Operators of liquid-cooled server racks need to swap a server in minutes, with the pumps running and no coolant on the floor. They need a vertical rack cooling manifold, combined with the rack's 48 V busbar, that hands coolant and power to each server as it slides home. We plan 500 sets a year.

The rack fixes the interfaces. Forty servers stand at 48 mm pitch. Each carries a supply plug and a return plug, 480 mm apart, and midway an Open Rack V3 clip for a 6 mm blade. The plugs have the UQD 04 nose (11.07 mm), float, push back with a 25 N spring of their own and may run 1.5 mm past nominal. Both coolant lines arrive near the floor. The floor, rear uprights and top frame take M6 screws.

The coolant is 25% propylene glycol at up to 60 °C; the cold plates are copper. A server loses 20 kPa at its 1.5 l/min.

Each line is parted by hand while full. It must not open unless joined, part while open, or fit the other line. Air must escape, and the manifold must drain before removal. Earth touches before live copper.

| Target | Value |
| --- | --- |
| Pressure: use / relief valve / proof | 3.5 / 10 / 15 bar |
| Flow at any port | within 10% of 1.5 l/min |
| Push to seat one plug at 3.5 bar | 100 N at most |
| Plug arriving off centre | 3 mm caught |
| Socket shift, all servers in, 10 bar | under 1 mm |
| Busbar at 700 A, still air | 35 K rise at most |
| Joining a line by hand | 5 N m at most |
| Open line resists | 8 N m |
| Spill per parting | 10 ml at most |
| Room, without hoses and their couplings | 620 wide, 2,250 high, 160 deep |
| Heaviest part carried | 30 kg |
| Factory cost | €5,000 a set |

# The design

### Forty servers push backwards

At 10 bar the coolant pushes on each 11.07 mm nose with 96 N. My socket spring adds 26 N and the plug's own 25 N, so I design for 150 N a socket: 6 kN on each column. The other cases are 60 l/min through each column, 15 bar at proof, and 700 A in a closed space behind the servers.

### Choices that set the layout

| Choice | Taken | Alternative | Why it loses |
| --- | --- | --- | --- |
| Flow path | both lines connect low | return leaves at the top | needs almost 2 m more hose |
| Header | rectangular tube, 40 x 60 x 4 | round tube of equal bore area, about 50 outside | a 28 mm port flange would stand 4 mm off the curve at its edges |
| Header depth | 60 mm | 40 mm | sockets reach 22.5 mm in; speed past them doubles to 1.5 m/s |
| Header metal | stainless 304 | aluminium | corrodes in a loop with copper cold plates |
| Sockets | made, screwed in | bought | 80 at even €30 take €2,400, nearly half the cost aim |
| Line shut-off | ball valve | poppet | obstructs the 60 l/min stream |
| Conductors | thin blade, thick back | 2.25 mm straps, equally deep | 114 mm² each: four times the heat |

### Headers that share the flow and stay straight

The tube's bore is 1,663 mm², which gives 0.6 m/s, or 0.76 m/s past a socket's inner end. One velocity head there is 0.3 kPa. Allowing 2 kPa for both headers, a tenth of a server's 20 kPa, the flow shifts by about 5%.

Treated as a closed frame, the plain wall sees 80 MPa at 10 bar and 119 MPa at proof. A 3 mm wall would reach 218 MPa at proof, above the 205 MPa yield of 304.

Each header is held by a foot, by side clamps 81 and 1,113 mm above rack zero, and by a top plate. As a beam on two spans, with 3.1 N/mm and the section through a port hole used throughout, it bends 0.5 mm. Slots in the top plate let it grow when warm, but only above the upper clamps. Between the clamps it grows 0.7 mm from 20 to 60 °C (1,032 mm x 17 µm/mK x 40 K), so they need slots too.

A vent sits in each top cap. A drain valve in each bottom cap lies under a sump hole, below the feed and every socket.

A bare header or busbar offers no safe hold for its 23 to 24 kg. Each has two grips welded to its back, 800 and 1,300 mm above rack zero, with its centre of mass between them and 42 mm of room for the hand. If one grip takes all 24 kg, its two legs see 132 MPa (118 N x 42 mm / 37.5 mm³), below the 205 MPa yield.

### A socket that seals before it opens

A spring holds a sleeve shut around a fixed stem. The server's nose meets a seal centred 2.2 mm in front of the sleeve, so it is sealed before anything moves. It then pushes the sleeve back 10.4 mm while the stem opens the plug. The sleeve stops at 12 mm, beyond the server's 1.5 mm of overrun. What drips at a server swap has yet to be measured.

The spring's rate is 1.02 N/mm, which gives 15 N shut and 26 N mated. The mouth flares to 24 mm and catches a nose 6.4 mm off centre.

### Lines guarded against being opened or crossed by mistake

Each hose ends in a coupling half that mates with one like itself. Two headed lugs on each half pass keyholes in the other, and a 30 degree twist draws the face seals together up ramps. The lugs stand at 65 degrees on supply and 85 on return, so crossed lines do not enter.

Three parts govern the lever:

- A release pin bars it until the other half's lug, twisted home, lifts the pin 2.2 mm.
- An interlock pin, pushed by a cam on the lever, enters a hole in the other half as the valve opens.
- A sprung button latches the lever at shut and at open.

At 10 bar the joint pushes apart with 1.15 kN over the seal's 38.2 mm, and the squeezed seals add an estimated 150 N. Four lugs carry this at 46 MPa in their 3 mm thread reliefs if they share evenly, 92 MPa if only two bear.

### Copper that cools through its cage

The exposed blade alone gives each conductor 47 mm², or 15 A/mm². Behind it I widen each to 453 mm², 1.5 A/mm². The pair makes 44 W a metre when hot (2 x 700² x 0.0204 µΩm / 453 mm²).

The thick backs lie against 1 mm liners on a steel cage with 0.158 m² of outside surface a metre. At 10 W/m²K that is 28 K. The liners add about 3 K (22 W x 0.001 m / (0.25 W/mK x 0.03 m²)), and air gaps beside them add more. Earthed rails start level with the blade's insulated nose, 7 mm ahead of live copper; their full contact faces start 3 mm ahead. Whether earth touches first must be checked on the clip.

### Materials and processes at 500 sets

| Pieces | Material | Process and what it asks |
| --- | --- | --- |
| Header tubes | 304 | sawn from stock, holes cut, welded, powder-coated; holes on flat faces |
| Caps, seats, bosses | 304 | milled or turned; shoulders locate them for welding, seats and bosses tapped afterwards |
| Socket bodies, stems, sleeves | 304 | turned from bar; seal grooves with lead-ins |
| Coupling bodies | 304 | one investment casting, machined differently for each line |
| Ball; seats | 304; PTFE | turned, ball ground and polished; turned |
| Lever; pins, lugs | 304 | milled and broached; turned |
| Face seals; end caps | EPDM; PC V0 | moulded; even walls |
| Conductors; rails | copper, silvered; 6063-T6 | constant profile, sawn and drilled |
| Insulator, liners | PBT-GF30 V0 | constant profile, sawn and drilled |
| Cage, brace; hoods, plates, feet, grips | DC01; 304 | laser-cut and folded; bare lands for earthing |

Bought parts include hoses, ear clamps, O-rings, vents, drain valves, spring pins and screws.

### Order of assembly

1. Weld seats and bosses to the tubes and tap them. Flush the open tubes, then weld on caps, clamps and grips, proof-test and coat.
2. Build the sockets and screw them in, with vents, drain valves, plugs and barbs.
3. Fit hoods over the vents, then the feet.
4. Stack the conductor pack in a fixture, lower the cage, its grips welded on, over it from the rear, screw it through and add the rails.
5. Join headers, brace and busbar on toothed earthing washers.
6. Build and grease the couplings, fit the hoses, pinch their clamps and leak-test every port.

### Check against the brief

| Target | Verdict |
| --- | --- |
| Pressure | plain wall 119 MPa at proof; ported faces, welds, sockets, couplings and clamped hose ends to be tested; vents, drain valves and hoses are rated 10 bar, so these three are bought proof-tested to 15 bar by their makers, which may mean a dearer vent, and the headers are proof-tested before they go on |
| Flow share | about 5% estimated; to be tested |
| Push per plug | 34 + 26 + 25 = 85 N plus seal friction; to be tested |
| Off-centre plug | met, 6.4 mm |
| Socket shift | 0.5 mm from the tube; bracket give comes on top; to be tested |
| Busbar rise | 31 K estimated without air gaps at the liners; these are to be worked out, the rise to be tested |
| Joining torque | under 3 N m estimated, at about 150 N of seal force; to be tested |
| Open line, 8 N m | interlock pin at 129 MPa; to be tested |
| Spill | met, about 6 ml held between the two balls |
| Room | met: 597 x 2,196 x 153 mm |
| Part carried | headers about 23 kg each, busbar about 24 kg, estimated; to be weighed |
| Cost | not costed, which must be done before release; served by stock tube, our own turned sockets and one casting for both lines |

Of these weak spots I accept only the vent and hose changes; the others stay open:

- The release pin depends on grease; dry, it would bind under the lug's side thrust. Stuck up, it would let a parted line open. Its guide needs a low-friction bush, which isn't in the model yet.
- Changing a vent means pulling servers and lifting off a hood.
- Changing a hose means cutting its clamps.
- The manifold's rack bolts are not captive. Headers, brace and busbar come out one by one, from a drained, dead rack. Unbolted, a header or the busbar can topple on whoever frees it, so before release each needs a device that holds it to the rack until it is lifted away. This need is missed, and the model has no such device. A hook needs room to lift at the top frame and a strap needs a free anchor on the rack; which of them fits has to be worked out on the rack itself.
- Sockets have no latch; the server's own latch must hold it in, against 300 N at 10 bar (2 x 150 N). The brief names no latch, so I must ask the buyer for one that bears this.

design.py (build123d, millimetres) builds the pieces and their assembly, and ends with product, the parts list, where each made piece names the folder of its shop programs. Its other words: bodies: what moves as one, the first standing still; joins: how the copies of a body hold; joints: a tree, each at 0 in the pose drawn; after: joints that move first; holds_by: the pair that keeps a setting, or hand, or load; stops: copies that meet at the end of a range; followers: pushed along until they touch; springs: their two ends; order: each copy with the way it comes from, and how far; show: about six seconds of the product at work; stands: false if it is held, hung or bolted down; mounted: what a wall, door or bench holds; part_of: the larger machine; carries: the load of its use; yearly: how many are made in a year; spec: the ratings, loads, sizes and flows of such a product; tools: tool points with their payload. Part 1 of 2:

FILE: design.py
"""Blind-mate rack coolant manifold: supply header (left), return header (right) and the 48 V busbar between them."""
from math import radians, sin, sqrt

from build123d import *


# Headers. x = 0 is a header's middle, y = 0 its port face; side is -1 for supply and +1 for return
SPAN, BASE = 480, 9  # between the headers; level of the rack's base
PORTS, PITCH, PORT_Z = 40, 48, 92
PORT_LEVELS = [PORT_Z + i * PITCH for i in range(PORTS)]
TUBE_W, TUBE_D, TUBE_WALL, TUBE_R = 40, 60, 4, 5  # the wall keeps the wide sides under 80 MPa at 10 bar
TUBE_FOOT, TUBE_TOP = 44, PORT_LEVELS[-1] + 22
FEED_Z, PLUG_Z, WELD_GAP = 112, 157, 0.1
CAP_H, CAP_SPIGOT, CAP_SPIGOT_R = 22, 3, 5  # solid caps that take the bracket screws; the spigot clears any tube's corners
CAP_SPIGOT_SIZE = (TUBE_W - 2 * TUBE_WALL - 0.4, TUBE_D - 2 * TUBE_WALL - 0.4)
CAP_THREAD, CAP_DRILL = 9, 11
VENT_Y, VENT_THREAD, VENT_PITCH, VENT_CORE, VENT_TAP, VENT_RECESS = 24, 13.16, 1.337, 11.8, 14, (18.5, 1.6)  # G1/4 to ISO 228
# The drain valve, G1/8 to ISO 228, sits in the back of the bottom cap, under a sump hole in the header's floor
DRAIN_X, DRAIN_THREAD, DRAIN_PITCH, DRAIN_CORE, DRAIN_TAP, DRAIN_DEEP, DRAIN_RECESS = 7.5, 9.73, 0.907, 8.8, 9, 15, (13.4, 1.2)
SUMP_Y, SUMP_D = 47.5, 6
CLEAR = {3: 3.4, 4: 4.5, 5: 5.5, 6: 6.6}  # clearance holes
TOOTHED = {3: (3.2, 6, 0.4), 5: (5.3, 10, 0.6), 6: (6.4, 11, 0.7)}  # DIN 6798 washers: bore, diameter, thickness
TAP_DRILL = {3: 2.5, 4: 3.3, 5: 4.2, 6: 5}

# O-ring ports and studs to ISO 11926: 3/4-16 UNF for sockets and plugs, 1 1/16-12 UN for the feed
PORT = dict(thread=19.05, pitch=1.5875, mouth=20.7, cone=2.5, neck=16.7, stud=11, ring=(16.36, 2.2), flange=28, proud=1.5, spigot=24, length=12)
FEED = dict(thread=26.99, pitch=2.117, mouth=29.3, cone=3.3, neck=23.8, stud=15, ring=(23.47, 2.95), flange=40, proud=4, spigot=34, length=16)


def seat_outside(p):
    return [(p["flange"], 0), (p["flange"], -p["proud"]), (p["spigot"] - WELD_GAP, -p["proud"]), (p["spigot"] - WELD_GAP, -p["length"])]


def seat_inside(p):
    throat = p["mouth"] - 0.536 * p["cone"]  # 15 degree seal cone
    return [(p["mouth"], 0), (throat, -p["cone"]), (p["thread"], -p["cone"] - (throat - p["thread"]) / 2), (p["thread"], -p["length"])]


def stud(p):
    """From the shoulder at z = 0 to the tip: seal neck, thread, chamfer."""
    step, neck = (p["thread"] - p["neck"]) / 2, p["cone"] + 0.5
    return [(p["neck"], 0), (p["neck"], -neck), (p["thread"], -neck - step), (p["thread"], step - p["stud"]), (p["neck"], -p["stud"])]


# Blind-mate socket for the UQD04 nose (UQDB04): 11.07, mouth over 15.5, 29.4 deep, stroke 10.4. z = 0 is its shoulder
# The plug floats and the server's own latch holds it in; the sleeve's travel allows for the 1.5 to the rack's stop
SOCKET_D, SOCKET_L, SOCKET_HEX, SOCKET_CORNERS, SOCKET_HEX_L = 27.5, 46, 28.575, 31, 9
FUNNEL_D, MOUTH_D, NOSE_D, NOSE_BORE, STROKE, TRAVEL = 24, 15.6, 11.07, 11.14, 10.4, 12
VALVE_Z = SOCKET_L - 29.4 + STROKE  # flat face of sleeve and stem
MOUTH_Z = VALVE_Z - TRAVEL + 19  # the mouth clears the plug's collar, 19 behind its tip, over the sleeve's whole travel
SHOULDER_Z, CHAMBER_D, STEM_THREAD, STEM_BASE_Z, SOCKET_END = 11, 13, 14, -17.5, -22.5
GLAND_W = 2  # groove for a 1.5 cord
BORE_GLAND_D, BORE_GLANDS = 13.6, (VALVE_Z + 2.2, SHOULDER_Z + 2.5)  # plug seal and sleeve seal
SOCKET_OUTSIDE = [(SOCKET_D - 1.6, SOCKET_L), (SOCKET_D, SOCKET_L - 0.8), (SOCKET_D, SOCKET_HEX_L + 1), (SOCKET_CORNERS, SOCKET_HEX_L),
                  (SOCKET_CORNERS, 1), (SOCKET_D, 0), *stud(PORT), (PORT["neck"], SOCKET_END)]
SOCKET_MOUTH = [(FUNNEL_D, SOCKET_L), (MOUTH_D, SOCKET_L - 5), (MOUTH_D, MOUTH_Z), (NOSE_BORE, MOUTH_Z - 3), (NOSE_BORE, SHOULDER_Z)]
SOCKET_CHAMBER = [(NOSE_BORE, SHOULDER_Z + 0.5), (NOSE_BORE + 0.5, SHOULDER_Z), (CHAMBER_D, SHOULDER_Z), (CHAMBER_D, SOCKET_END)]
SLEEVE_BORE, SLEEVE_COLLAR, SLEEVE_TAIL = 7.3, 12.9, 10
SPRING_Z, SLEEVE_END = SHOULDER_Z - 1.3, STEM_BASE_Z + TRAVEL
SLEEVE_OUTSIDE = [(NOSE_D - 0.4, VALVE_Z), (NOSE_D, VALVE_Z - 0.5), (NOSE_D, SHOULDER_Z), (SLEEVE_COLLAR, SHOULDER_Z), (SLEEVE_COLLAR, SPRING_Z),
                  (SLEEVE_TAIL, SPRING_Z), (SLEEVE_TAIL, SLEEVE_END)]
SLEEVE_INSIDE = [(SLEEVE_BORE + 0.5, VALVE_Z), (SLEEVE_BORE, VALVE_Z - 0.6), (SLEEVE_BORE, VALVE_Z - 6), (8.4, VALVE_Z - 8), (8.4, SLEEVE_END)]
HEAD_D, HEAD_L, SHANK_D, HEAD_GLAND_D, HEAD_GLAND_Z = 7.15, 5, 3.2, 4.8, VALVE_Z - 2.5
STEM_RIM, STEM_END, STEM_PORTS, STEM_PORT_D, STEM_PORT_R = 15.6, SOCKET_END - 1.5, 4, 3.5, 3.6
STEM_HEAD = [(HEAD_D - 0.4, VALVE_Z), (HEAD_D, VALVE_Z - 0.2), (HEAD_D, VALVE_Z - HEAD_L), (SHANK_D, VALVE_Z - HEAD_L - 2)]
STEM_BASE = [(SHANK_D, STEM_BASE_Z), (STEM_THREAD - 1.2, STEM_BASE_Z), (STEM_THREAD, STEM_BASE_Z - 0.6), (STEM_THREAD, SOCKET_END),
             (STEM_RIM, SOCKET_END), (STEM_RIM, STEM_END)]
STEM_RELIEF = (STEM_THREAD - 1.4, SOCKET_END, SOCKET_END + 1.5)
STEM_TAP_Z = STEM_BASE_Z + 1.5
SLEEVE_SPRING = dict(wire=1.1, outer=12.5, active_coils=8.5, free_length=42, fitted_length=SPRING_Z - STEM_BASE_Z)

# Hose, barb and ear clamp. The clamp squeezes the hose's wall by a quarter, right behind the barb's last ridge
HOSE_BORE, HOSE_D, FEED_BORE = 25, 35, 20
BARB_L, BARB_RIDGE, BARB_PITCH, BARB_HEX, BARB_HEX_L, HOSE_GAP = 28, 27.4, 7, 36, 12, 1
BAND_BORE, BAND_T, BAND_W, BAND_AT, BAND_EAR = 32.6, 1.5, 10, 5, (8, 3)


def barb(root):
    """From the tip back to the root: two ridges for a 25 mm hose, then the land under the clamp."""
    tip, ridge = root + BARB_L, [(BARB_RIDGE, 4), (BARB_RIDGE, 4.5), (HOSE_BORE, 4.5), (HOSE_BORE, BARB_PITCH)]
    return [(HOSE_BORE - 1.5, tip), *[(d, tip - BARB_PITCH * k - back) for k in range(2) for d, back in ridge][:-1], (HOSE_BORE, root)]


def hex_blank(across, z0, z1):
    """The chamfered outline of a hexagon, from z1 down to z0."""
    return [(across - 1, z1), (1.12 * across, z1 - 1.5), (1.12 * across, z0 + 1.5), (across - 1, z0)]


BARB_OUTSIDE = [*barb(BARB_HEX_L), *hex_blank(BARB_HEX, 0, BARB_HEX_L), *stud(FEED)]

# A hexagon plug shuts the spare port behind each header
PLUG_HEX, PLUG_L = 36, 36
PLUG_OUTSIDE = [*hex_blank(PLUG_HEX, 0, PLUG_L), *stud(PORT)]

# Ball-valve coupling half. z = 0 is its face, +z runs to the hose, the stem points along +x
FLANGE_D, FLANGE_T, FLANGE_CHAMFER, BODY_D, BODY_L, BALL_ROOM, TAIL_THREAD, TAIL_THREAD_L = 66, 6.5, 0.5, 42, 50, 34, 36, 7.5
BODY_MOUTH = [(TAIL_THREAD - 1, BODY_L), (TAIL_THREAD - 1, BODY_L - TAIL_THREAD_L - 0.3), (BALL_ROOM, BODY_L - TAIL_THREAD_L - 1.3)]
BALL_D, BALL_Z, BALL_EDGE, SEAT_D, SEAT_BACK, SEAT_FRONT = 32, 22, 0.3, BALL_ROOM - 0.1, 15, 10.6
SEAT_RING, SEAT_REBATE, SEAT_END = (29, 2), SEAT_BACK - 1.6, SEAT_BACK - 0.1  # a ring behind each seat seals it and presses it on the ball
BALL_HALF = sqrt((BALL_D / 2 - BALL_EDGE)**2 - (FEED_BORE / 2 + BALL_EDGE)**2) + BALL_EDGE
SLOT_W, SLOT_FLOOR = 4, 12.8
# The face seal meets the other half's flat on flat, backed by the groove's outer wall; its foot is stretched into an undercut of the inner one
FACE_GLAND, FACE_UNDERCUT, FACE_PROUD, FACE_GAP = (26.6, 39, 3.2), (24.8, 1.5), 0.45, 0.1
FACE_FOOT_Z, FACE_BORE = FACE_GLAND[2] - FACE_UNDERCUT[1], FACE_UNDERCUT[0] - 0.2
FACE_SECTION = [(FACE_BORE, FACE_GLAND[2]), FACE_GLAND[1:], (FACE_GLAND[1], FACE_GAP), (38.2, -FACE_PROUD), (34.2, -FACE_PROUD),
                (31.5, FACE_FOOT_Z), (FACE_BORE, FACE_FOOT_Z)]
BOSS_W, BOSS_FLAT, BOSS_X, SPINDLE_D, SPINDLE_GLAND_D, SPINDLE_GLAND_X = 26, 9, 26, 10, 7.6, 19
JOURNAL_D, JOURNAL_X, JOURNAL_LEAD = 11, 21.2, 0.87  # the seal passes the keeper hole in the wider journal, and a 30 degree cone leads it into its bore
KEEPER_D, KEEPER_X, KEEPER_OFF, KEEPER_L, KEEPER_GROOVE = 3, 22.8, 5.1, 20, (7, 3.2)
LEVER_X, LEVER_T, LEVER_W, LEVER_L, LEVER_R, SQUARE, CAM_LIFT = BOSS_X + 0.5, 9, 16, 38, 4, 7, 2.5
# The button in the lever's tip carries the stop pin, which rests in a notch of the boss at shut and at open; pressed, it runs in the groove between them
STOP_D, STOP_L, STOP_R, BUTTON_TRAVEL = 2, 10, 12.3, 4.6  # at rest the pin lies 3.3 up its notch
STOP_W, STOP_DEEP, STOP_GROOVE_W, STOP_GROOVE = STOP_D + 0.2, 2.5, STOP_D + 0.6, (2, 88)
STOP_NOTCH = (STOP_R - BUTTON_TRAVEL, BOSS_W / 2 + 1)
BUTTON_BORE, BUTTON_ROOM, BUTTON_PLAY, BUTTON_SEAT, BUTTON_NECK, BUTTON_TOP, BUTTON_END = 5, 6.7, 0.15, 20, 33, 43, 9
BUTTON_OUTSIDE = [(d - BUTTON_PLAY, z) for d, z in ((BUTTON_ROOM - 1, BUTTON_TOP), (BUTTON_ROOM, BUTTON_TOP - 0.5), (BUTTON_ROOM, BUTTON_NECK),
                                                    (BUTTON_BORE, BUTTON_NECK), (BUTTON_BORE, BUTTON_END + 0.3), (BUTTON_BORE - 0.6, BUTTON_END))]
BUTTON_SPRING = dict(wire=0.6, outer=6.4, active_coils=6, free_length=17, fitted_length=BUTTON_NECK - BUTTON_SEAT)
HEEL, TOOTH_H, TOOTH_W, TOOTH_ROOT, TOOTH_R = -CAM_LIFT - LEVER_W / 2, 14.2, 4, 3, 6
SPINDLE_TIP, SPINDLE_TOP, SPINDLE_PLAY, SPINDLE_TAP = SLOT_FLOOR + 0.2, LEVER_X + LEVER_T - 0.2, 0.05, (6.2, 7.5)
SPINDLE_OUTSIDE = [(d - SPINDLE_PLAY, z) for d, z in ((SPINDLE_D, SPINDLE_TIP), (SPINDLE_D, KEEPER_X), (JOURNAL_D, KEEPER_X), (JOURNAL_D, SPINDLE_TOP))]
TONGUE_W, TONGUE_END = SLOT_W - 0.1, BALL_D / 2 + 0.3
# The lugs stand at another angle on supply and return, so that neither enters the other line's half
LUG_R, LUG_ANGLE, LOCK_ANGLE, TWIST = 27.5, {-1: 65, 1: 85}, 144, 30
LUG_THREAD, LUG_NECK, LUG_HEAD, LUG_RIM, LUG_CONE, LUG_HOLE = 4, 5.7, 8, 1.5, (2, 1.7), 2
KEYHOLE = (LUG_HEAD + 0.6, LUG_NECK + 0.3)
TRACK_W, TRACK_Z, RAMP_RISE, RAMP_ANGLE = LUG_HEAD + 0.4, 6, 0.7, 25  # milled behind each keyhole: the twist draws the face seals together
LUG_UNDER = TRACK_Z + FACE_GAP
LUG_TOP = LUG_UNDER + LUG_RIM + LUG_CONE[1]
LUG_OUTSIDE = [(LUG_CONE[0], LUG_TOP), (LUG_HEAD, LUG_UNDER + LUG_RIM), (LUG_HEAD, LUG_UNDER + 0.15), (LUG_HEAD - 0.3, LUG_UNDER),
               (LUG_NECK, LUG_UNDER), (LUG_NECK, 0), (LUG_THREAD, 0), (LUG_THREAD, 0.5 - FLANGE_T), (LUG_THREAD - 1, -FLANGE_T)]
LUG_RELIEF = (LUG_THREAD - 1, -1.5, 0)
PIN_R, PIN_D, PIN_HOLE, PIN_HEAD, PIN_L = LEVER_X + 3, 3, (4, 3.5), (5.6, 1.5), BALL_Z - LEVER_W / 2
PIN_OUTSIDE = [(PIN_HEAD[0], PIN_L), (PIN_HEAD[0], PIN_L - PIN_HEAD[1]), (PIN_D - 0.05, PIN_L - PIN_HEAD[1]), (PIN_D - 0.05, 0.2), (PIN_D - 0.45, 0)]
PIN_SPRING = dict(wire=0.4, outer=4.4, active_coils=4, free_length=7.5, fitted_length=PIN_L - PIN_HEAD[1] - FLANGE_T)
# The release pin hangs behind the end of a keyhole. Its collar bars the lever's tooth until the other half's lug, twisted home, lifts it
RELEASE_AT = tuple(Vector(LUG_R, 0).rotate(Axis.Z, LOCK_ANGLE + 180))[:2]
RELEASE_D, RELEASE_COLLAR, RELEASE_CONE, RELEASE_LIFT, RELEASE_TRAVEL = 3, (12.4, 2.5), (0.5, 0.8), 2.2, 2.5
RELEASE_TIP = LUG_TOP - FACE_GAP - RELEASE_LIFT
CLIP_GROOVE, CLIP_D, CLIP_T, CLIP_Z = 2.3, 6, 0.6, 10.6  # DIN 6799; the face that bears the spring
GUIDE_X, GUIDE_Y, GUIDE_Z, GUIDE_ROOM, GUIDE_SEAT = 18, -20.5, (CLIP_Z + RELEASE_TRAVEL, 33.5), 4.8, 18.6
RELEASE_OUTSIDE = [(RELEASE_COLLAR[0], GUIDE_Z[1] + RELEASE_COLLAR[1]), (RELEASE_COLLAR[0], GUIDE_Z[1]), (RELEASE_D - 0.05, GUIDE_Z[1]),
                   (RELEASE_D - 0.05, RELEASE_TIP + RELEASE_CONE[1]), (RELEASE_CONE[0], RELEASE_TIP)]
RELEASE_GROOVE = (CLIP_GROOVE, CLIP_Z - CLIP_T, CLIP_Z + 0.05)
RELEASE_SPRING = dict(wire=0.5, outer=4.5, active_coils=6, free_length=10, fitted_length=GUIDE_SEAT - CLIP_Z)
TAIL_NOSE, TAIL_ROOT, TAIL_FLATS, TAIL_GLAND = BALL_Z + SEAT_BACK, BODY_L + 5, 38, (30.8, BALL_Z + SEAT_BACK + 1.2, BALL_Z + SEAT_BACK + 3.9)
TAIL_OUTSIDE = [*barb(TAIL_ROOT), (BODY_D - 1, TAIL_ROOT), (BODY_D, TAIL_ROOT - 0.5), (BODY_D, BODY_L), (TAIL_THREAD, BODY_L), (TAIL_THREAD, TAIL_NOSE + 7.5),
                (BALL_ROOM - 0.1, TAIL_NOSE + 6.5), (BALL_ROOM - 0.1, TAIL_NOSE + 0.3), (BALL_ROOM - 0.7, TAIL_NOSE)]
TAIL_RELIEF = (TAIL_THREAD - 1.4, BODY_L - 1.5, BODY_L)
COUPLING_AT = {-1: (-170, -37, 212), 1: (165, -42, 169)}
HOSE_LOOP = {-1: [(-100, 62, 125), (8, 160, 135), (54, 278, 151), (-20, 364, 180), (-136, 312, 205), (-170, 160, 212)],
             1: [(40, 66, 103), (-100, 148, 82), (-146, 290, 76), (-30, 394, 100), (110, 316, 140), (163, 160, 167)]}

# Hood and top plate
HOOD_T, HOOD_R, HOOD_GAP, HOOD_FLANGE, HOOD_FOOT, HOOD_TOP = 2, 2, 0.3, 35, PORT_LEVELS[-1] - 5, TUBE_TOP + 160
HOOD_NOTCH = [(17, 0), (17, 10), (10, 22)]  # half of the notch round the top socket, from the hood's lower edge
HOOD_SCREW_Z, HOOD_SCREW_X, HOOD_SCREW_Y = TUBE_TOP + CAP_H / 2, 12, 32
PLATE_Y, PLATE_T, PLATE_W, PLATE_TOP, PLATE_R, SLOT_D = 45, 4, 117, TUBE_TOP + 210, 8, 7
PLATE_SLOTS = [(39, PLATE_TOP - 19, 19), (47, PLATE_TOP - 55, 16), (47, PLATE_TOP - 187, 16)]  # x, z, length; for M6 rack screws
PLATE_PIN = (5, PLATE_TOP - 16)  # hole for the rack's guide pin
WINDOW_TOP = HOOD_TOP - 10  # the plate is open behind the hood, where the vent's cap is worked

# Foot, side clamps and brace
FOOT_T, FOOT_R, FOOT_FRONT, FOOT_TOP, FOOT_WEB = 3, 4, -20, 88, 2
FOOT_WEB_TOP, CHEEK_TOP, FOOT_TOE, FOOT_TOE_END, CORNER_R = 39, 47, 56, 48, 4
FOOT_SCREW_X, FOOT_SCREW_Y, FOOT_SCREW_Z, FOOT_HOLE_X, FOOT_HOLES = 9, 9, 31, 40, ((-9, 7), (24, 9))  # floor holes: y, diameter
EARTH_Y, EARTH_END, EARTH_SCREW, EARTH_HOLE = -4, 58, (33.5, 33, CLEAR[6]), (42, 20, 4.5)  # bonding tab on the return side, masked bare under its screws; holes: x, z, diameter
# The M6 bolts in the side clamps stand out as studs for the rack's uprights and nuts
CLAMP_T, CLAMP_EAR, CLAMP_H, CLAMP_RISE, CLAMP_R, CLAMP_SCREW_X, CLAMP_SCREW_PITCH, CLAMP_LEVELS = 6, 42, 82, 9, 8, 33, 50, (81, 1113)
BRACE_Y, BRACE_Z, BRACE_H, BRACE_T, BRACE_R, BRACE_LIP, BRACE_STEP = TUBE_D + CLAMP_T, 1119, 86, 2, 2, 15, 31
BRACE_HOLE, BRACE_PITCH, BRACE_ROW, BRACE_COLUMNS = 20, 28.3, 25, 16
# Two grips on the back of each header and of the busbar's cage, below and above the brace, with the centre of mass between them
GRIP_T, GRIP_R, GRIP_W, GRIP_L, GRIP_DEEP, GRIP_TOE, GRIP_LEVELS = 3, 5, 25, 130, 45, 18, (800, 1300)

# Busbar: the Open Rack V3 48 V blade, 6 thick, between two earthed rails. The rails lie on bare strips of the cage, which has an earth stud
# of its own; toothed washers on bare lands bond rails, cage, brace, headers and the return cheek's tab
CAGE_W, CAGE_T, CAGE_R, CAGE_FRONT, CAGE_BACK, CAGE_STEP, CAGE_LAP = 34, 1.5, 1.5, -19.5, 42.5, -3, 13
BAR_FOOT, BAR_TOP, CAGE_FOOT, CAGE_TOP = 18, 2164, BASE + 3.5, 2194
CAGE_EAR, CAGE_EAR_SLOT, CAGE_TAB, CAGE_TAB_HOLE = (16, 34, 11), (5, 16), (9, 22, 35), (28, 6.6)  # ear: y0, y1, height; tab: y0, y1, x
RAIL_T, RAIL_D, RAIL_LEAD, RAIL_SCREW_Y = 5.8, 24, 3, -7.5
RAIL_SCREWS = [162 + 2 * PITCH * i for i in range(21)]
# The middle screw sets each rail's height; the others pass slots in the cage, which their heads cover
RAIL_DATUM, RAIL_SLOT = RAIL_SCREWS[len(RAIL_SCREWS) // 2], 5
BONDED_RAIL_SCREWS, EARTH_STUD, EARTH_STUD_Z = (RAIL_SCREWS[0], RAIL_SCREWS[-1]), (6, 16), 60
# The conductors fill the cage and give it their heat through thin liners: 44 W a metre at 700 A, 28 K in still air
BLADE, FILM, NOSE_L, BLADE_END, BAR_END, LINER_T, LINER_FRONT, FILM_BACK = 6, 1.5, 7, 8.5, 38, 1, 6, 1.3
BAR_X = CAGE_W / 2 - CAGE_T - LINER_T
# At both ends the insulation overhangs the copper, under a cap; its two screws go into live copper and hold only the cap, so they are nylon
END_T, OVERHANG, END_BOSS, END_SCREWS, END_TAP = 2.5, 3, 9, [(s * (BAR_X + FILM / 2) / 2, 28) for s in (-1, 1)], (8, 10)
RAIL_ENDS, FILM_ENDS, BAR_ENDS = [(BAR_FOOT + back, BAR_TOP - back) for back in (0, END_T, END_T + OVERHANG)]
STATIONS = [119 + 3 * PITCH * i for i in range(15)]

# One spacer lines each hole from wall to wall; the insulation's holes are wider, as it grows more than the copper
SPACER_Y, SPACER_HOLES, SPACER_D, SPACER_BORE, SPACER_L, BAR_HOLE, FILM_HOLE = 20, ((-4.5, 7.5), (4.5, -7.5)), 6, 3.2, 30.5, 6.2, 6.6
PACK_SCREWS = [(SPACER_Y + dy, z + dz) for z in STATIONS for dy, dz in SPACER_HOLES]  # with locknuts on the left wall
STANDOFF_D, STANDOFF_L, STANDOFF_PITCH = 7.1, BRACE_Y - CAGE_BACK + CAGE_T, 24
STANDOFF_LEVELS = [BRACE_Z + s * STANDOFF_PITCH / 2 for s in (-1, 1)]
CLINCH_HOLES = [*[(z, STANDOFF_D) for z in STANDOFF_LEVELS], (EARTH_STUD_Z, EARTH_STUD[0])]
RAIL_SECTION = [(0, 0), (RAIL_T - RAIL_LEAD, 0), (RAIL_T, RAIL_LEAD + 1), (RAIL_T, RAIL_D), (0, RAIL_D)]

BAR_SECTION = [(FILM / 2, CAGE_FRONT + NOSE_L), (BLADE / 2, CAGE_FRONT + NOSE_L), (BLADE / 2, BLADE_END), (BAR_X, BLADE_END), (BAR_X, BAR_END), (FILM / 2, BAR_END)]
NOSE = [(1, CAGE_FRONT), (BLADE / 2, CAGE_FRONT + 3)]
FILM_HALF = [*NOSE, (BLADE / 2, CAGE_FRONT + NOSE_L - 0.2), (FILM / 2, CAGE_FRONT + NOSE_L - 0.2),
             (FILM / 2, BAR_END + 0.1), (BAR_X - 0.2, BAR_END + 0.1), (BAR_X - 0.2, BAR_END + FILM_BACK)]
END_HALF = [*NOSE, (BLADE / 2, LINER_FRONT), (SPACER_L / 2, LINER_FRONT), (SPACER_L / 2, BAR_END), FILM_HALF[-1]]
FILM_SECTION, END_SECTION = [half + [(-x, y) for x, y in reversed(half)] for half in (FILM_HALF, END_HALF)]
LINER_SECTION = [(-LINER_T / 2, LINER_FRONT), (LINER_T / 2, LINER_FRONT), (LINER_T / 2, BAR_END), (-LINER_T / 2, BAR_END)]

# Ratings: l/min a port, bar, newtons on a mated socket (both valve springs and the rated pressure on the nose), amps
PORT_FLOW, WORKING_BAR, RATED_BAR, MATING_FORCE, AMPS = 1.5, 3.5, 10, 150, 700

UP = (Align.CENTER, Align.CENTER, Align.MIN)
CUT = Mode.SUBTRACT


def turned(profile, mode=Mode.ADD):
    """Revolves a list of (diameter, z) about the z axis."""
    with BuildSketch(Plane.XZ) as section:
        Polygon((0, profile[0][1]), *[(d / 2, z) for d, z in profile], (0, profile[-1][1]), align=None)
    revolve(section.sketch, Axis.Z, mode=mode)


def ring(inner, outer, z0, z1, mode=Mode.ADD):
    with BuildSketch(Plane.XY.offset(z0)) as section:
        Circle(outer / 2)
        Circle(inner / 2, mode=CUT)
    extrude(section.sketch, z1 - z0, mode=mode)


def groove(d, z0, z1):
    ring(d, d + 10, z0, z1, CUT)


def hexagon(across):
    """Trims a turned piece to the hexagon bar that it is made from."""
    with BuildSketch() as section:
        RegularPolygon(across / 2, 6, major_radius=False)
    extrude(section.sketch, 100, both=True, mode=Mode.INTERSECT)


def drilled(at, along, d, depth, point=False):
    """A hole from a point along a direction, with the drill's point if it is blind."""
    with Locations(Plane(at, z_dir=along)):
        Cylinder(d / 2, depth, align=UP, mode=CUT)
        if point:
            with Locations((0, 0, depth)):
                Cone(d / 2, 0, 0.3 * d, align=UP, mode=CUT)


def tapped(at, along, d, thread=CAP_THREAD, depth=CAP_DRILL):
    drilled(at, along, d, thread)
    drilled(at, along, TAP_DRILL[d], depth, point=True)


def folded(plane, line, t, r, start, end):
    """A bent sheet: its middle line on a plane, run from start to end along the plane's normal."""
    with BuildSketch(plane.offset(start)) as section:
        with BuildLine():
            FilletPolyline(*line, radius=r + t / 2)
        trace(line_width=t)
    return extrude(section.sketch, end - start, dir=plane.z_dir)


def box(x, y, z, mode=CUT):
    """The room between two values of each of x, y and z."""
    with Locations((sum(x) / 2, sum(y) / 2, sum(z) / 2)):
        Box(abs(x[1] - x[0]), abs(y[1] - y[0]), abs(z[1] - z[0]), mode=mode)


def corners(part, axis, **at):
    """The edges along an axis whose middles have the given coordinates."""
    return [e for e in part.edges().filter_by(axis) if all(any(abs(getattr(e.center(), k) - v) < 0.01 for v in vs) for k, vs in at.items())]


# Header weldment
def tube_holes(side):
    """Place, direction and diameter of every opening in a header tube."""
    return [*[((0, 0, z), (0, 1, 0), PORT["spigot"]) for z in PORT_LEVELS],
            ((0, TUBE_D, PLUG_Z), (0, -1, 0), PORT["spigot"]),
            ((-side * TUBE_W / 2, TUBE_D / 2, FEED_Z), (side, 0, 0), FEED["spigot"])]


def make_tube(side):
    with BuildPart() as tube:
        with BuildSketch(Plane.XY.offset(TUBE_FOOT)), Locations((0, TUBE_D / 2)):
            RectangleRounded(TUBE_W, TUBE_D, TUBE_R)
            RectangleRounded(TUBE_W - 2 * TUBE_WALL, TUBE_D - 2 * TUBE_WALL, TUBE_R - TUBE_WALL, mode=CUT)
        extrude(amount=TUBE_TOP - TUBE_FOOT)
        for at, along, d in tube_holes(side):
            drilled(at, along, d, TUBE_WALL)
    return tube.part


def make_supply_tube():
    return make_tube(-1)


def make_return_tube():
    return make_tube(1)


def cap_blank(way):
    """z = 0 lies on the tube's end; the block stands the given way, the spigot the other."""
    with BuildSketch() as block, Locations((0, TUBE_D / 2)):
        RectangleRounded(TUBE_W, TUBE_D, TUBE_R)
    extrude(block.sketch, way * CAP_H)
    with BuildSketch() as spigot, Locations((0, TUBE_D / 2)):
        RectangleRounded(*CAP_SPIGOT_SIZE, CAP_SPIGOT_R)
    extrude(spigot.sketch, -way * CAP_SPIGOT)


TOP_CAP_HOLES = [*[((s * HOOD_SCREW_X, 0, CAP_H / 2), (0, 1, 0)) for s in (-1, 1)], *[((s * TUBE_W / 2, HOOD_SCREW_Y, CAP_H / 2), (-s, 0, 0)) for s in (-1, 1)]]
DRAIN_Z = FOOT_SCREW_Z - TUBE_FOOT


def bottom_cap_holes(side):
    return [((-side * FOOT_SCREW_X, TUBE_D, DRAIN_Z), (0, -1, 0)), *[((s * TUBE_W / 2, FOOT_SCREW_Y, DRAIN_Z), (-s, 0, 0)) for s in (-1, 1)]]


def make_top_cap():
    with BuildPart() as cap:
        cap_blank(1)
        for d, depth in ((VENT_CORE, CAP_H + CAP_SPIGOT), (VENT_THREAD, VENT_TAP), VENT_RECESS):
            drilled((0, VENT_Y, CAP_H), (0, 0, -1), d, depth)
        for at, along in TOP_CAP_HOLES:
            tapped(at, along, 5)
    return cap.part


def make_bottom_cap(side):
    with BuildPart() as cap:
        cap_blank(-1)
        for d, depth in ((DRAIN_CORE, DRAIN_DEEP), (DRAIN_THREAD, DRAIN_TAP), DRAIN_RECESS):
            drilled((side * DRAIN_X, TUBE_D, DRAIN_Z), (0, -1, 0), d, depth)
        drilled((side * DRAIN_X, SUMP_Y, CAP_SPIGOT), (0, 0, -1), SUMP_D, CAP_SPIGOT - DRAIN_Z, point=True)
        for at, along in bottom_cap_holes(side):
            tapped(at, along, 6)
    return cap.part


def make_supply_bottom_cap():
    return make_bottom_cap(-1)


def make_return_bottom_cap():
    return make_bottom_cap(1)


def make_seat(p):
    with BuildPart() as seat:
        turned(seat_outside(p))
        turned(seat_inside(p), CUT)
    return seat.part


def make_port_seat():
    return make_seat(PORT)


def make_feed_boss():
    return make_seat(FEED)


def make_side_clamp():
    """Flat, with its ear toward +x; turned over for the supply side."""
    with BuildPart() as clamp:
        with BuildSketch() as outline:
            Polygon((-TUBE_W / 2, -CLAMP_H / 2), (CLAMP_EAR, -CLAMP_H / 2), (CLAMP_EAR, CLAMP_H / 2), (TUBE_W / 2, CLAMP_H / 2),
                    (TUBE_W / 2, CLAMP_H / 2 + CLAMP_RISE), (-TUBE_W / 2, CLAMP_H / 2 + CLAMP_RISE), align=None)
            fillet(outline.vertices().filter_by(lambda v: v.X < CLAMP_EAR - 1), 2)
            fillet(outline.vertices().group_by(Axis.X)[-1], CLAMP_R)
            with Locations((CLAMP_SCREW_X, 0)), GridLocations(0, CLAMP_SCREW_PITCH, 1, 2):
                Circle(3, mode=CUT)
        extrude(amount=CLAMP_T / 2, both=True)
    return clamp.part


# Socket
def make_socket_body():
    with BuildPart() as body:
        turned(SOCKET_OUTSIDE)
        hexagon(SOCKET_HEX)
        turned(SOCKET_MOUTH, CUT)
        turned(SOCKET_CHAMBER, CUT)
        for z in BORE_GLANDS:
            drilled((0, 0, z - GLAND_W / 2), (0, 0, 1), BORE_GLAND_D, GLAND_W)
        drilled((0, 0, SOCKET_END), (0, 0, 1), STEM_THREAD, STEM_TAP_Z - SOCKET_END)
    return body.part


def make_sleeve():
    with BuildPart() as sleeve:
        turned(SLEEVE_OUTSIDE)
        turned(SLEEVE_INSIDE, CUT)
    return sleeve.part


def make_valve_stem():
    with BuildPart() as stem:
        turned(STEM_HEAD + STEM_BASE)
        groove(HEAD_GLAND_D, HEAD_GLAND_Z - GLAND_W / 2, HEAD_GLAND_Z + GLAND_W / 2)
        groove(*STEM_RELIEF)
        with Locations((0, 0, STEM_END)), PolarLocations(STEM_PORT_R, STEM_PORTS):
            Cylinder(STEM_PORT_D / 2, STEM_BASE_Z - STEM_END, align=UP, mode=CUT)
    return stem.part


def make_spring(s):
    with BuildPart() as spring:
        ring(s["outer"] - 2 * s["wire"], s["outer"], 0, s["fitted_length"])
    return spring.part


def make_sleeve_spring():
    return make_spring(SLEEVE_SPRING)


def make_pin_spring():
    return make_spring(PIN_SPRING)


def make_release_spring():
    return make_spring(RELEASE_SPRING)


def make_button_spring():
    return make_spring(BUTTON_SPRING)


# Fittings
def make_hose_barb():
    with BuildPart() as fitting:
        turned(BARB_OUTSIDE)
        hexagon(BARB_HEX)
        Hole(FEED_BORE / 2)
    return fitting.part


def make_port_plug():
    with BuildPart() as plug:
        turned(PLUG_OUTSIDE)
        hexagon(PLUG_HEX)
    return plug.part


# Coupling
def track():
    """The room for a lug's head behind a keyhole that lies across +x: a ramp, then a level land."""
    start, end = (LUG_R * sin(radians(angle - TWIST / 2)) + TRACK_W / 4 for angle in (0, RAMP_ANGLE))
    with BuildPart() as room:
        with BuildSketch():
            SlotArc(Edge.make_circle(LUG_R, start_angle=-TWIST / 2, end_angle=TWIST / 2), TRACK_W)
        extrude(amount=FLANGE_T)
        with BuildSketch(Plane.YZ):
            Polygon((-LUG_R, 0), (LUG_R, 0), (LUG_R, TRACK_Z), (end, TRACK_Z), (start, TRACK_Z - RAMP_RISE), (-LUG_R, TRACK_Z - RAMP_RISE), align=None)
        extrude(amount=FLANGE_D, mode=CUT)
    return room.part


def make_coupling_casting(stock=0):
    """Flange, barrel, stem boss and the release pin's guide; stock is left on the faces that are machined."""
    with BuildPart() as casting:
        turned([(FLANGE_D + 2 * stock, -stock), (FLANGE_D + 2 * stock, FLANGE_T), (BODY_D, FLANGE_T), (BODY_D, BODY_L + stock)])
        fillet(casting.edges().filter_by(GeomType.CIRCLE).group_by(Axis.Z)[1].sort_by(SortBy.RADIUS)[0], 1)
        with BuildSketch(Plane.YZ):
            with Locations((0, BALL_Z)):
                Circle(BOSS_W / 2)
                Rectangle(BOSS_W, BALL_Z - FLANGE_T, align=(Align.CENTER, Align.MAX))
            with Locations((-BOSS_FLAT, BALL_Z)):
                Rectangle(BOSS_W, BODY_L, align=(Align.MAX, Align.CENTER), mode=CUT)
        extrude(amount=BOSS_X + stock)
        box((GUIDE_X, BOSS_X + stock), (GUIDE_Y, 0), GUIDE_Z, Mode.ADD)
        turned([(FEED_BORE - 2 * stock, -stock), (FEED_BORE - 2 * stock, BALL_Z - SEAT_BACK + stock), (BALL_ROOM - 2 * stock, BALL_Z - SEAT_BACK + stock),
                (BALL_ROOM - 2 * stock, BODY_L + stock)], CUT)
    return casting.part


def make_coupling_body(side):
    with BuildPart() as body:
        add(make_coupling_casting())
        chamfer(body.edges().group_by(Axis.Z)[0].sort_by(SortBy.RADIUS)[-1], FLANGE_CHAMFER)
        turned(BODY_MOUTH, CUT)
        drilled((0, 0, BODY_L), (0, 0, -1), TAIL_THREAD, TAIL_THREAD_L)
        ring(*FACE_GLAND[:2], 0, FACE_GLAND[2], CUT)
        ring(FACE_UNDERCUT[0], FACE_GLAND[1], FACE_FOOT_Z, FACE_GLAND[2], CUT)
        with BuildSketch():
            for turn in (0, 180):  # keyholes for the lugs of the other half
                SlotArc(Edge.make_circle(LUG_R, start_angle=turn + LOCK_ANGLE - TWIST, end_angle=turn + LOCK_ANGLE), KEYHOLE[1])
            with PolarLocations(LUG_R, 2, LOCK_ANGLE - TWIST):
                Circle(KEYHOLE[0] / 2)
            with PolarLocations(LUG_R, 2, LUG_ANGLE[side]):
                Circle(LUG_THREAD / 2)
            with Locations((PIN_R, 0)):
                Circle(PIN_D / 2)
        extrude(amount=FLANGE_T, mode=CUT)
        with PolarLocations(0, 2, LOCK_ANGLE - TWIST / 2):
            add(track(), mode=CUT)
        for place in PolarLocations(PIN_R, 2, LUG_ANGLE[side] + LOCK_ANGLE):  # for the other half's interlock pin, whichever way round it is put on
            drilled(place.position, (0, 0, 1), *PIN_HOLE, point=True)
        for d, top in ((GUIDE_ROOM, GUIDE_SEAT), (RELEASE_D, GUIDE_Z[1])):
            drilled((*RELEASE_AT, GUIDE_Z[0]), (0, 0, 1), d, top - GUIDE_Z[0])
        drilled((0, 0, BALL_Z), (1, 0, 0), SPINDLE_D, BOSS_X)
        drilled((JOURNAL_X, 0, BALL_Z), (1, 0, 0), JOURNAL_D, BOSS_X - JOURNAL_X)
        with Locations(Plane((JOURNAL_X, 0, BALL_Z), z_dir=(-1, 0, 0))):
            Cone(JOURNAL_D / 2, SPINDLE_D / 2, JOURNAL_LEAD, align=UP, mode=CUT)
        drilled((KEEPER_X, BOSS_W / 2, BALL_Z - KEEPER_OFF), (0, -1, 0), KEEPER_D, BOSS_W / 2 + BOSS_FLAT, point=True)
        with BuildSketch(Plane.YZ.offset(BOSS_X).shift_origin((BOSS_X, 0, BALL_Z))):
            SlotArc(Edge.make_circle(STOP_NOTCH[0], start_angle=STOP_GROOVE[0], end_angle=STOP_GROOVE[1]), STOP_GROOVE_W)
            with PolarLocations(sum(STOP_NOTCH) / 2, 2, angular_range=180):
                SlotCenterToCenter(STOP_NOTCH[1] - STOP_NOTCH[0], STOP_W)
        extrude(amount=-STOP_DEEP, mode=CUT)
    return body.part


def make_supply_coupling_body():
    return make_coupling_body(-1)


def make_return_coupling_body():
    return make_coupling_body(1)


def make_face_seal():
    with BuildPart() as seal:
        with BuildSketch(Plane.XZ):
            Polygon(*[(d / 2, z) for d, z in FACE_SECTION], align=None)
        revolve(axis=Axis.Z)
    return seal.part


def make_coupling_tail():
    with BuildPart() as tail:
        turned(TAIL_OUTSIDE)
        groove(*TAIL_GLAND)
        groove(*TAIL_RELIEF)
        Box(TAIL_FLATS, 2 * BODY_D, 4 * BODY_L, mode=Mode.INTERSECT)
        drilled((0, 0, TAIL_NOSE), (0, 0, 1), FEED_BORE, TAIL_ROOT + BARB_L - TAIL_NOSE)
    return tail.part


def make_ball():
    """Its bore lies along z, the slot for the spindle on +x."""
    with BuildPart() as ball:
        with BuildSketch(Plane.XZ) as section:
            Circle(BALL_D / 2)
            split(bisect_by=Plane.YZ.offset(FEED_BORE / 2))
            fillet(section.vertices().group_by(Axis.X)[0], BALL_EDGE)
        revolve(axis=Axis.Z)
        box((SLOT_FLOOR, BALL_D), (-BALL_D, BALL_D), (-SLOT_W / 2, SLOT_W / 2))
    return ball.part

def make_ball_seat():
    """About the ball's centre."""
    with BuildPart() as seat:
        ring(FEED_BORE, SEAT_D, SEAT_FRONT, SEAT_END)
        groove(SEAT_RING[0], SEAT_REBATE, SEAT_END)
        Sphere(BALL_D / 2, mode=CUT)
    return seat.part

def make_spindle():
    """Along z from the ball's centre: tongue, seal groove, keeper groove, square."""
    with BuildPart() as spindle:
        turned(SPINDLE_OUTSIDE)
        groove(SPINDLE_GLAND_D, SPINDLE_GLAND_X - GLAND_W / 2, SPINDLE_GLAND_X + GLAND_W / 2)
        groove(KEEPER_GROOVE[0], KEEPER_X - KEEPER_GROOVE[1] / 2, KEEPER_X + KEEPER_GROOVE[1] / 2)
        for s in (-1, 1):
            box((-SPINDLE_D, SPINDLE_D), (s * TONGUE_W / 2, s * SPINDLE_D), (SLOT_FLOOR, TONGUE_END))
        with BuildSketch(Plane.XY.offset(LEVER_X)):
            Circle(SPINDLE_D)
            Rectangle(SQUARE - SPINDLE_PLAY, SQUARE - SPINDLE_PLAY, mode=CUT)
        extrude(amount=LEVER_T, mode=CUT)
        tapped((0, 0, SPINDLE_TOP), (0, 0, -1), 4, *SPINDLE_TAP)
    return spindle.part


def make_lever():
    """Its round heel stands off centre and is the cam for the interlock pin; the tooth beside it meets the release pin's collar."""
    with BuildPart() as lever:
        with BuildSketch() as outline:
            with Locations((0, -CAM_LIFT)):
                Circle(LEVER_W / 2)
                Rectangle(LEVER_W, LEVER_L + CAM_LIFT, align=(Align.CENTER, Align.MIN))
            Polygon((0, HEEL), (0, TOOTH_ROOT), (-LEVER_W / 2, TOOTH_ROOT), (-TOOTH_H, HEEL + TOOTH_W), (-TOOTH_H, HEEL), align=None)
            fillet(outline.vertices().group_by(Axis.Y)[-2], TOOTH_R)
            fillet(outline.vertices().group_by(Axis.Y)[-1], LEVER_R)
            Rectangle(SQUARE, SQUARE, mode=CUT)
            with Locations((0, STOP_R - BUTTON_TRAVEL / 2)):
                SlotOverall(BUTTON_TRAVEL + STOP_D, STOP_W, rotation=90, mode=CUT)
        extrude(amount=LEVER_T)
        for d, floor in ((BUTTON_ROOM, BUTTON_SEAT), (BUTTON_BORE, 0)):
            drilled((0, LEVER_L, LEVER_T / 2), (0, -1, 0), d, LEVER_L - floor)
    return lever.part


def make_button():
    """Along z from the spindle's axis."""
    with BuildPart() as button:
        turned(BUTTON_OUTSIDE)
        drilled((0, -BUTTON_BORE / 2, STOP_R), (0, 1, 0), STOP_D, BUTTON_BORE)
    return button.part


def make_lug():
    with BuildPart() as lug:
        turned(LUG_OUTSIDE)
        groove(*LUG_RELIEF)
        drilled((-LUG_NECK / 2, 0, LUG_UNDER / 2), (1, 0, 0), LUG_HOLE, LUG_NECK)  # for a tommy bar
    return lug.part


def make_interlock_pin():
    with BuildPart() as pin:
        turned(PIN_OUTSIDE)
    return pin.part


def make_release_pin():
    with BuildPart() as pin:
        turned(RELEASE_OUTSIDE)
        groove(*RELEASE_GROOVE)
    return pin.part


# Brackets
def make_hood():
    side, back = TUBE_W / 2 + HOOD_GAP + HOOD_T / 2, PLATE_Y - HOOD_T / 2
    flat, bend = side - HOOD_T / 2 - HOOD_R, HOOD_TOP - HOOD_T - HOOD_R
    with BuildPart() as hood:
        folded(Plane.XY, [(-HOOD_FLANGE, back), (-side, back), (-side, -HOOD_T / 2), (side, -HOOD_T / 2), (side, back), (HOOD_FLANGE, back)],
               HOOD_T, HOOD_R, HOOD_FOOT, HOOD_TOP)
        box((-side - HOOD_T, side + HOOD_T), (-HOOD_T, HOOD_R + 1), (bend - 1, HOOD_TOP))  # corner reliefs
        folded(Plane.YZ, [(-HOOD_T / 2, bend - 2), (-HOOD_T / 2, HOOD_TOP - HOOD_T / 2), (PLATE_Y - 0.5, HOOD_TOP - HOOD_T / 2)], HOOD_T, HOOD_R, -flat, flat)
        with BuildSketch(Plane.XZ.shift_origin((0, 0, HOOD_FOOT))):
            Polygon(*HOOD_NOTCH, *[(-x, z) for x, z in reversed(HOOD_NOTCH)], align=None)
        extrude(amount=HOOD_T, mode=CUT)
        for (x, y, _), along in TOP_CAP_HOLES:
            drilled((x, y, HOOD_SCREW_Z), -Vector(along), CLEAR[5], HOOD_T + HOOD_GAP)
    return hood.part


def make_top_plate():
    with BuildPart() as plate:
        with BuildSketch(Plane.XZ.offset(-PLATE_Y)):
            with Locations((0, (HOOD_FOOT + PLATE_TOP) / 2)):
                RectangleRounded(PLATE_W, PLATE_TOP - HOOD_FOOT, PLATE_R)
            with Locations((0, HOOD_FOOT)):  # the header passes through, and the vent above it
                RectangleRounded(TUBE_W + 2, 2 * (WINDOW_TOP - HOOD_FOOT), CORNER_R, mode=CUT)
            for x, z, length in PLATE_SLOTS:
                with Locations((-x, z), (x, z)):
                    SlotOverall(length, SLOT_D, rotation=90, mode=CUT)
            with Locations((0, PLATE_PIN[1])):
                Circle(PLATE_PIN[0] / 2, mode=CUT)
        extrude(amount=-PLATE_T)
    return plate.part


def make_foot(side):
    """Lies on the inner and the rear face of the bottom cap, with its floor flange toward the rack's middle."""
    t, inner, back, bend = FOOT_T, -side * (TUBE_W + FOOT_T) / 2, TUBE_D + FOOT_T / 2, BASE + FOOT_T + FOOT_R
    with BuildPart() as foot:
        folded(Plane.XY, [(inner, FOOT_FRONT), (inner, back), (-side * FOOT_WEB, back)], t, FOOT_R, bend + 2, FOOT_TOP)
        box((-TUBE_W, TUBE_W), (TUBE_D - FOOT_R - 2, TUBE_D + t), (FOOT_WEB_TOP, FOOT_TOP))
        folded(Plane.XZ, [(inner, bend + 3), (inner, BASE + t / 2), (-side * FOOT_TOE, BASE + t / 2)], t, FOOT_R, -FOOT_TOE_END, -FOOT_FRONT)
        fillet(corners(foot.part, Axis.Z, X=[-side * FOOT_TOE]) + corners(foot.part, Axis.X, Z=[FOOT_TOP]) + corners(foot.part, Axis.Y, X=[-side * FOOT_WEB]), CORNER_R)
        for y, d in FOOT_HOLES:
            drilled((-side * FOOT_HOLE_X, y, BASE), (0, 0, 1), d, t)
        drilled((-side * TUBE_W / 2, FOOT_SCREW_Y, FOOT_SCREW_Z), (-side, 0, 0), CLEAR[6], t)
        drilled((-side * FOOT_SCREW_X, TUBE_D, FOOT_SCREW_Z), (0, 1, 0), CLEAR[6], t)
    return foot.part


def make_supply_cheek():
    """The outer side of the foot; it stands on the rack's base."""
    with BuildPart() as cheek:
        with BuildSketch(Plane.YZ.offset(-TUBE_W / 2)):
            with Locations((TUBE_D / 2, (BASE + CHEEK_TOP) / 2)):
                RectangleRounded(TUBE_D, CHEEK_TOP - BASE, CORNER_R)
            with Locations((FOOT_SCREW_Y, FOOT_SCREW_Z)):
                Circle(CLEAR[6] / 2, mode=CUT)
        extrude(amount=-FOOT_T)
    return cheek.part


def make_return_cheek():
    """Like the supply cheek, with the bonding tab."""
    t, outer = FOOT_T, (TUBE_W + FOOT_T) / 2
    with BuildPart() as cheek:
        folded(Plane.XY, [(outer, TUBE_D), (outer, EARTH_Y + t / 2), (EARTH_END, EARTH_Y + t / 2)], t, FOOT_R, BASE, CHEEK_TOP)
        fillet(corners(cheek.part, Axis.Y, X=[EARTH_END]) + corners(cheek.part, Axis.X, Y=[TUBE_D]), CORNER_R)
        drilled((TUBE_W / 2, FOOT_SCREW_Y, FOOT_SCREW_Z), (1, 0, 0), CLEAR[6], t)
        for x, z, d in (EARTH_SCREW, EARTH_HOLE):
            drilled((x, EARTH_Y, z), (0, 1, 0), d, t)
    return cheek.part


def make_supply_foot():
    return make_foot(-1)


def make_return_foot():
    return make_foot(1)


def make_grip():
    """About its middle; y = 0 is the face that lies on the header or the cage."""
    t, half, bar = GRIP_T, (GRIP_L - GRIP_T) / 2, GRIP_DEEP - GRIP_T / 2
    with BuildPart() as grip:
        folded(Plane.YZ, [(t / 2, -half - GRIP_TOE), (t / 2, -half), (bar, -half), (bar, half), (t / 2, half), (t / 2, half + GRIP_TOE)],
               t, GRIP_R, -GRIP_W / 2, GRIP_W / 2)
    return grip.part


def make_brace():
    """About its middle; y = 0 is the face that lies on the side clamps."""
    t, edge, flat, end, low = BRACE_T, (BRACE_H - BRACE_T) / 2, BRACE_H / 2 - BRACE_T - BRACE_R, (SPAN + TUBE_W) / 2, CLAMP_LEVELS[1] - BRACE_Z
    ear = [(end, -flat), (SPAN / 2 + CLAMP_EAR, -flat), (SPAN / 2 + CLAMP_EAR, low + CLAMP_H / 2 - 4), (SPAN / 2 + BRACE_STEP, low + CLAMP_H / 2 - 4),
           (SPAN / 2 + BRACE_STEP, flat), (end, flat)]
    with BuildPart() as brace:
        folded(Plane.YZ, [(BRACE_LIP, -edge), (t / 2, -edge), (t / 2, edge), (BRACE_LIP, edge)], t, BRACE_R, -end, end)
        with BuildSketch(Plane.XZ) as ears:
            Polygon(*ear, align=None)
            fillet(ears.vertices().filter_by(lambda v: v.X > end + 1), CORNER_R)
            mirror(about=Plane.YZ)
        extrude(amount=-t)
        with BuildSketch(Plane.XZ):
            with GridLocations(BRACE_PITCH, 2 * BRACE_ROW, BRACE_COLUMNS, 2):
                Circle(BRACE_HOLE / 2)
            with Locations([(k * BRACE_PITCH, 0) for k in range(-BRACE_COLUMNS // 2, BRACE_COLUMNS // 2 + 1) if k]):
                Circle(BRACE_HOLE / 2)
            with GridLocations(0, STANDOFF_PITCH, 1, 2):
                Circle(CLEAR[5] / 2)
            with Locations((0, low)), GridLocations(SPAN + 2 * CLAMP_SCREW_X, CLAMP_SCREW_PITCH, 2, 2):
                Circle(CLEAR[6] / 2)
        extrude(amount=-t, mode=CUT)
    return brace.part


# Busbar
def make_cage(side):
    # Two halves that lap at the back, as a U so deep can't be folded on the brake
    t, half, wall = CAGE_T, CAGE_W / 2, side * (CAGE_W - CAGE_T) / 2
    back, edge = (CAGE_BACK - t / 2, t + CAGE_R - half) if side > 0 else (CAGE_BACK - 1.5 * t, CAGE_LAP - half)
    with BuildPart() as cage:
        folded(Plane.XY, [(wall, CAGE_FRONT), (wall, back), (edge, back)], t, CAGE_R, CAGE_FOOT, CAGE_TOP)
        for z in ((CAGE_FOOT, BAR_FOOT), (BAR_TOP, CAGE_TOP)):
            box((-half, half), (CAGE_FRONT, CAGE_STEP), z)
        box((wall - t / 2, wall + t / 2), CAGE_EAR[:2], (CAGE_TOP, CAGE_TOP + CAGE_EAR[2]), Mode.ADD)
        folded(Plane.XZ, [(wall, CAGE_FOOT + 1), (wall, BASE + t / 2), (side * CAGE_TAB[2], BASE + t / 2)], t, CAGE_R, -CAGE_TAB[1], -CAGE_TAB[0])
        fillet(corners(cage.part, Axis.Z, X=[side * CAGE_TAB[2]]) + corners(cage.part, Axis.X, Z=[CAGE_TOP + CAGE_EAR[2]]), 2)
        drilled((side * CAGE_TAB_HOLE[0], sum(CAGE_TAB[:2]) / 2, BASE), (0, 0, 1), CAGE_TAB_HOLE[1], t)
        with BuildSketch(Plane.YZ):
            with Locations((sum(CAGE_EAR[:2]) / 2, CAGE_TOP - 2)):
                SlotOverall(CAGE_EAR_SLOT[1], CAGE_EAR_SLOT[0], rotation=90)
            with Locations([(RAIL_SCREW_Y, z) for z in RAIL_SCREWS if z != RAIL_DATUM]):
                SlotOverall(RAIL_SLOT, CLEAR[3], rotation=90)
            with Locations((RAIL_SCREW_Y, RAIL_DATUM), *PACK_SCREWS):
                Circle(CLEAR[3] / 2)
        extrude(amount=side * half, mode=CUT)
        for z, d in CLINCH_HOLES if side > 0 else ():
            drilled((0, CAGE_BACK, z), (0, -1, 0), d, t)
    return cage.part


def make_left_cage():
    return make_cage(-1)


def make_right_cage():
    return make_cage(1)


def make_profile(section, ends, holes, d):
    """A length of busbar profile with holes across it."""
    with BuildPart() as bar:
        with BuildSketch(Plane.XY.offset(ends[0])):
            Polygon(*section, align=None)
        extrude(amount=ends[1] - ends[0], dir=(0, 0, 1))
        with BuildSketch(Plane.YZ), Locations(holes):
            Circle(d / 2)
        extrude(amount=CAGE_W, both=True, mode=CUT)
    return bar.part


def mirrored(section):
    return [(-x, y) for x, y in reversed(section)]


RAIL_HOLES = [(RAIL_SCREW_Y - CAGE_FRONT, z) for z in RAIL_SCREWS]


def make_left_rail():
    return make_profile(RAIL_SECTION, RAIL_ENDS, RAIL_HOLES, 3)


def make_right_rail():
    return make_profile(mirrored(RAIL_SECTION), RAIL_ENDS, RAIL_HOLES, 3)


def bar_end_holes(side):
    return [((*END_SCREWS[side > 0], z), (0, 0, way)) for z, way in zip(BAR_ENDS, (1, -1))]


def make_bar(side):
    with BuildPart() as bar:
        add(make_profile(BAR_SECTION if side > 0 else mirrored(BAR_SECTION), BAR_ENDS, PACK_SCREWS, BAR_HOLE))
        for at, along in bar_end_holes(side):
            tapped(at, along, 4, *END_TAP)
    return bar.part


def make_positive_bar():
    return make_bar(1)


def make_return_bar():
    return make_bar(-1)


def make_insulator():
    return make_profile(FILM_SECTION, FILM_ENDS, PACK_SCREWS, FILM_HOLE)


def make_liner():
    return make_profile(LINER_SECTION, FILM_ENDS, PACK_SCREWS, FILM_HOLE)


def make_spacer():
    return make_ring(SPACER_BORE, SPACER_D, SPACER_L)


def make_end_cap():
    """z = 0 is its outer face; the bosses reach past the insulation to the copper."""
    with BuildPart() as cap:
        with BuildSketch():
            Polygon(*END_SECTION, align=None)
        extrude(amount=END_T, dir=(0, 0, 1))
        with Locations(END_SCREWS):
            Cone(END_BOSS / 2, END_BOSS / 2 - 0.1, END_T + OVERHANG, align=UP)
            Cone(CLEAR[4] / 2 + 0.1, CLEAR[4] / 2, END_T + OVERHANG, align=UP, mode=CUT)
    return cap.part


# Bought parts
def make_oring(bore, cord):
    with BuildPart() as seal:
        Torus((bore + cord) / 2, cord / 2)
    return seal.part
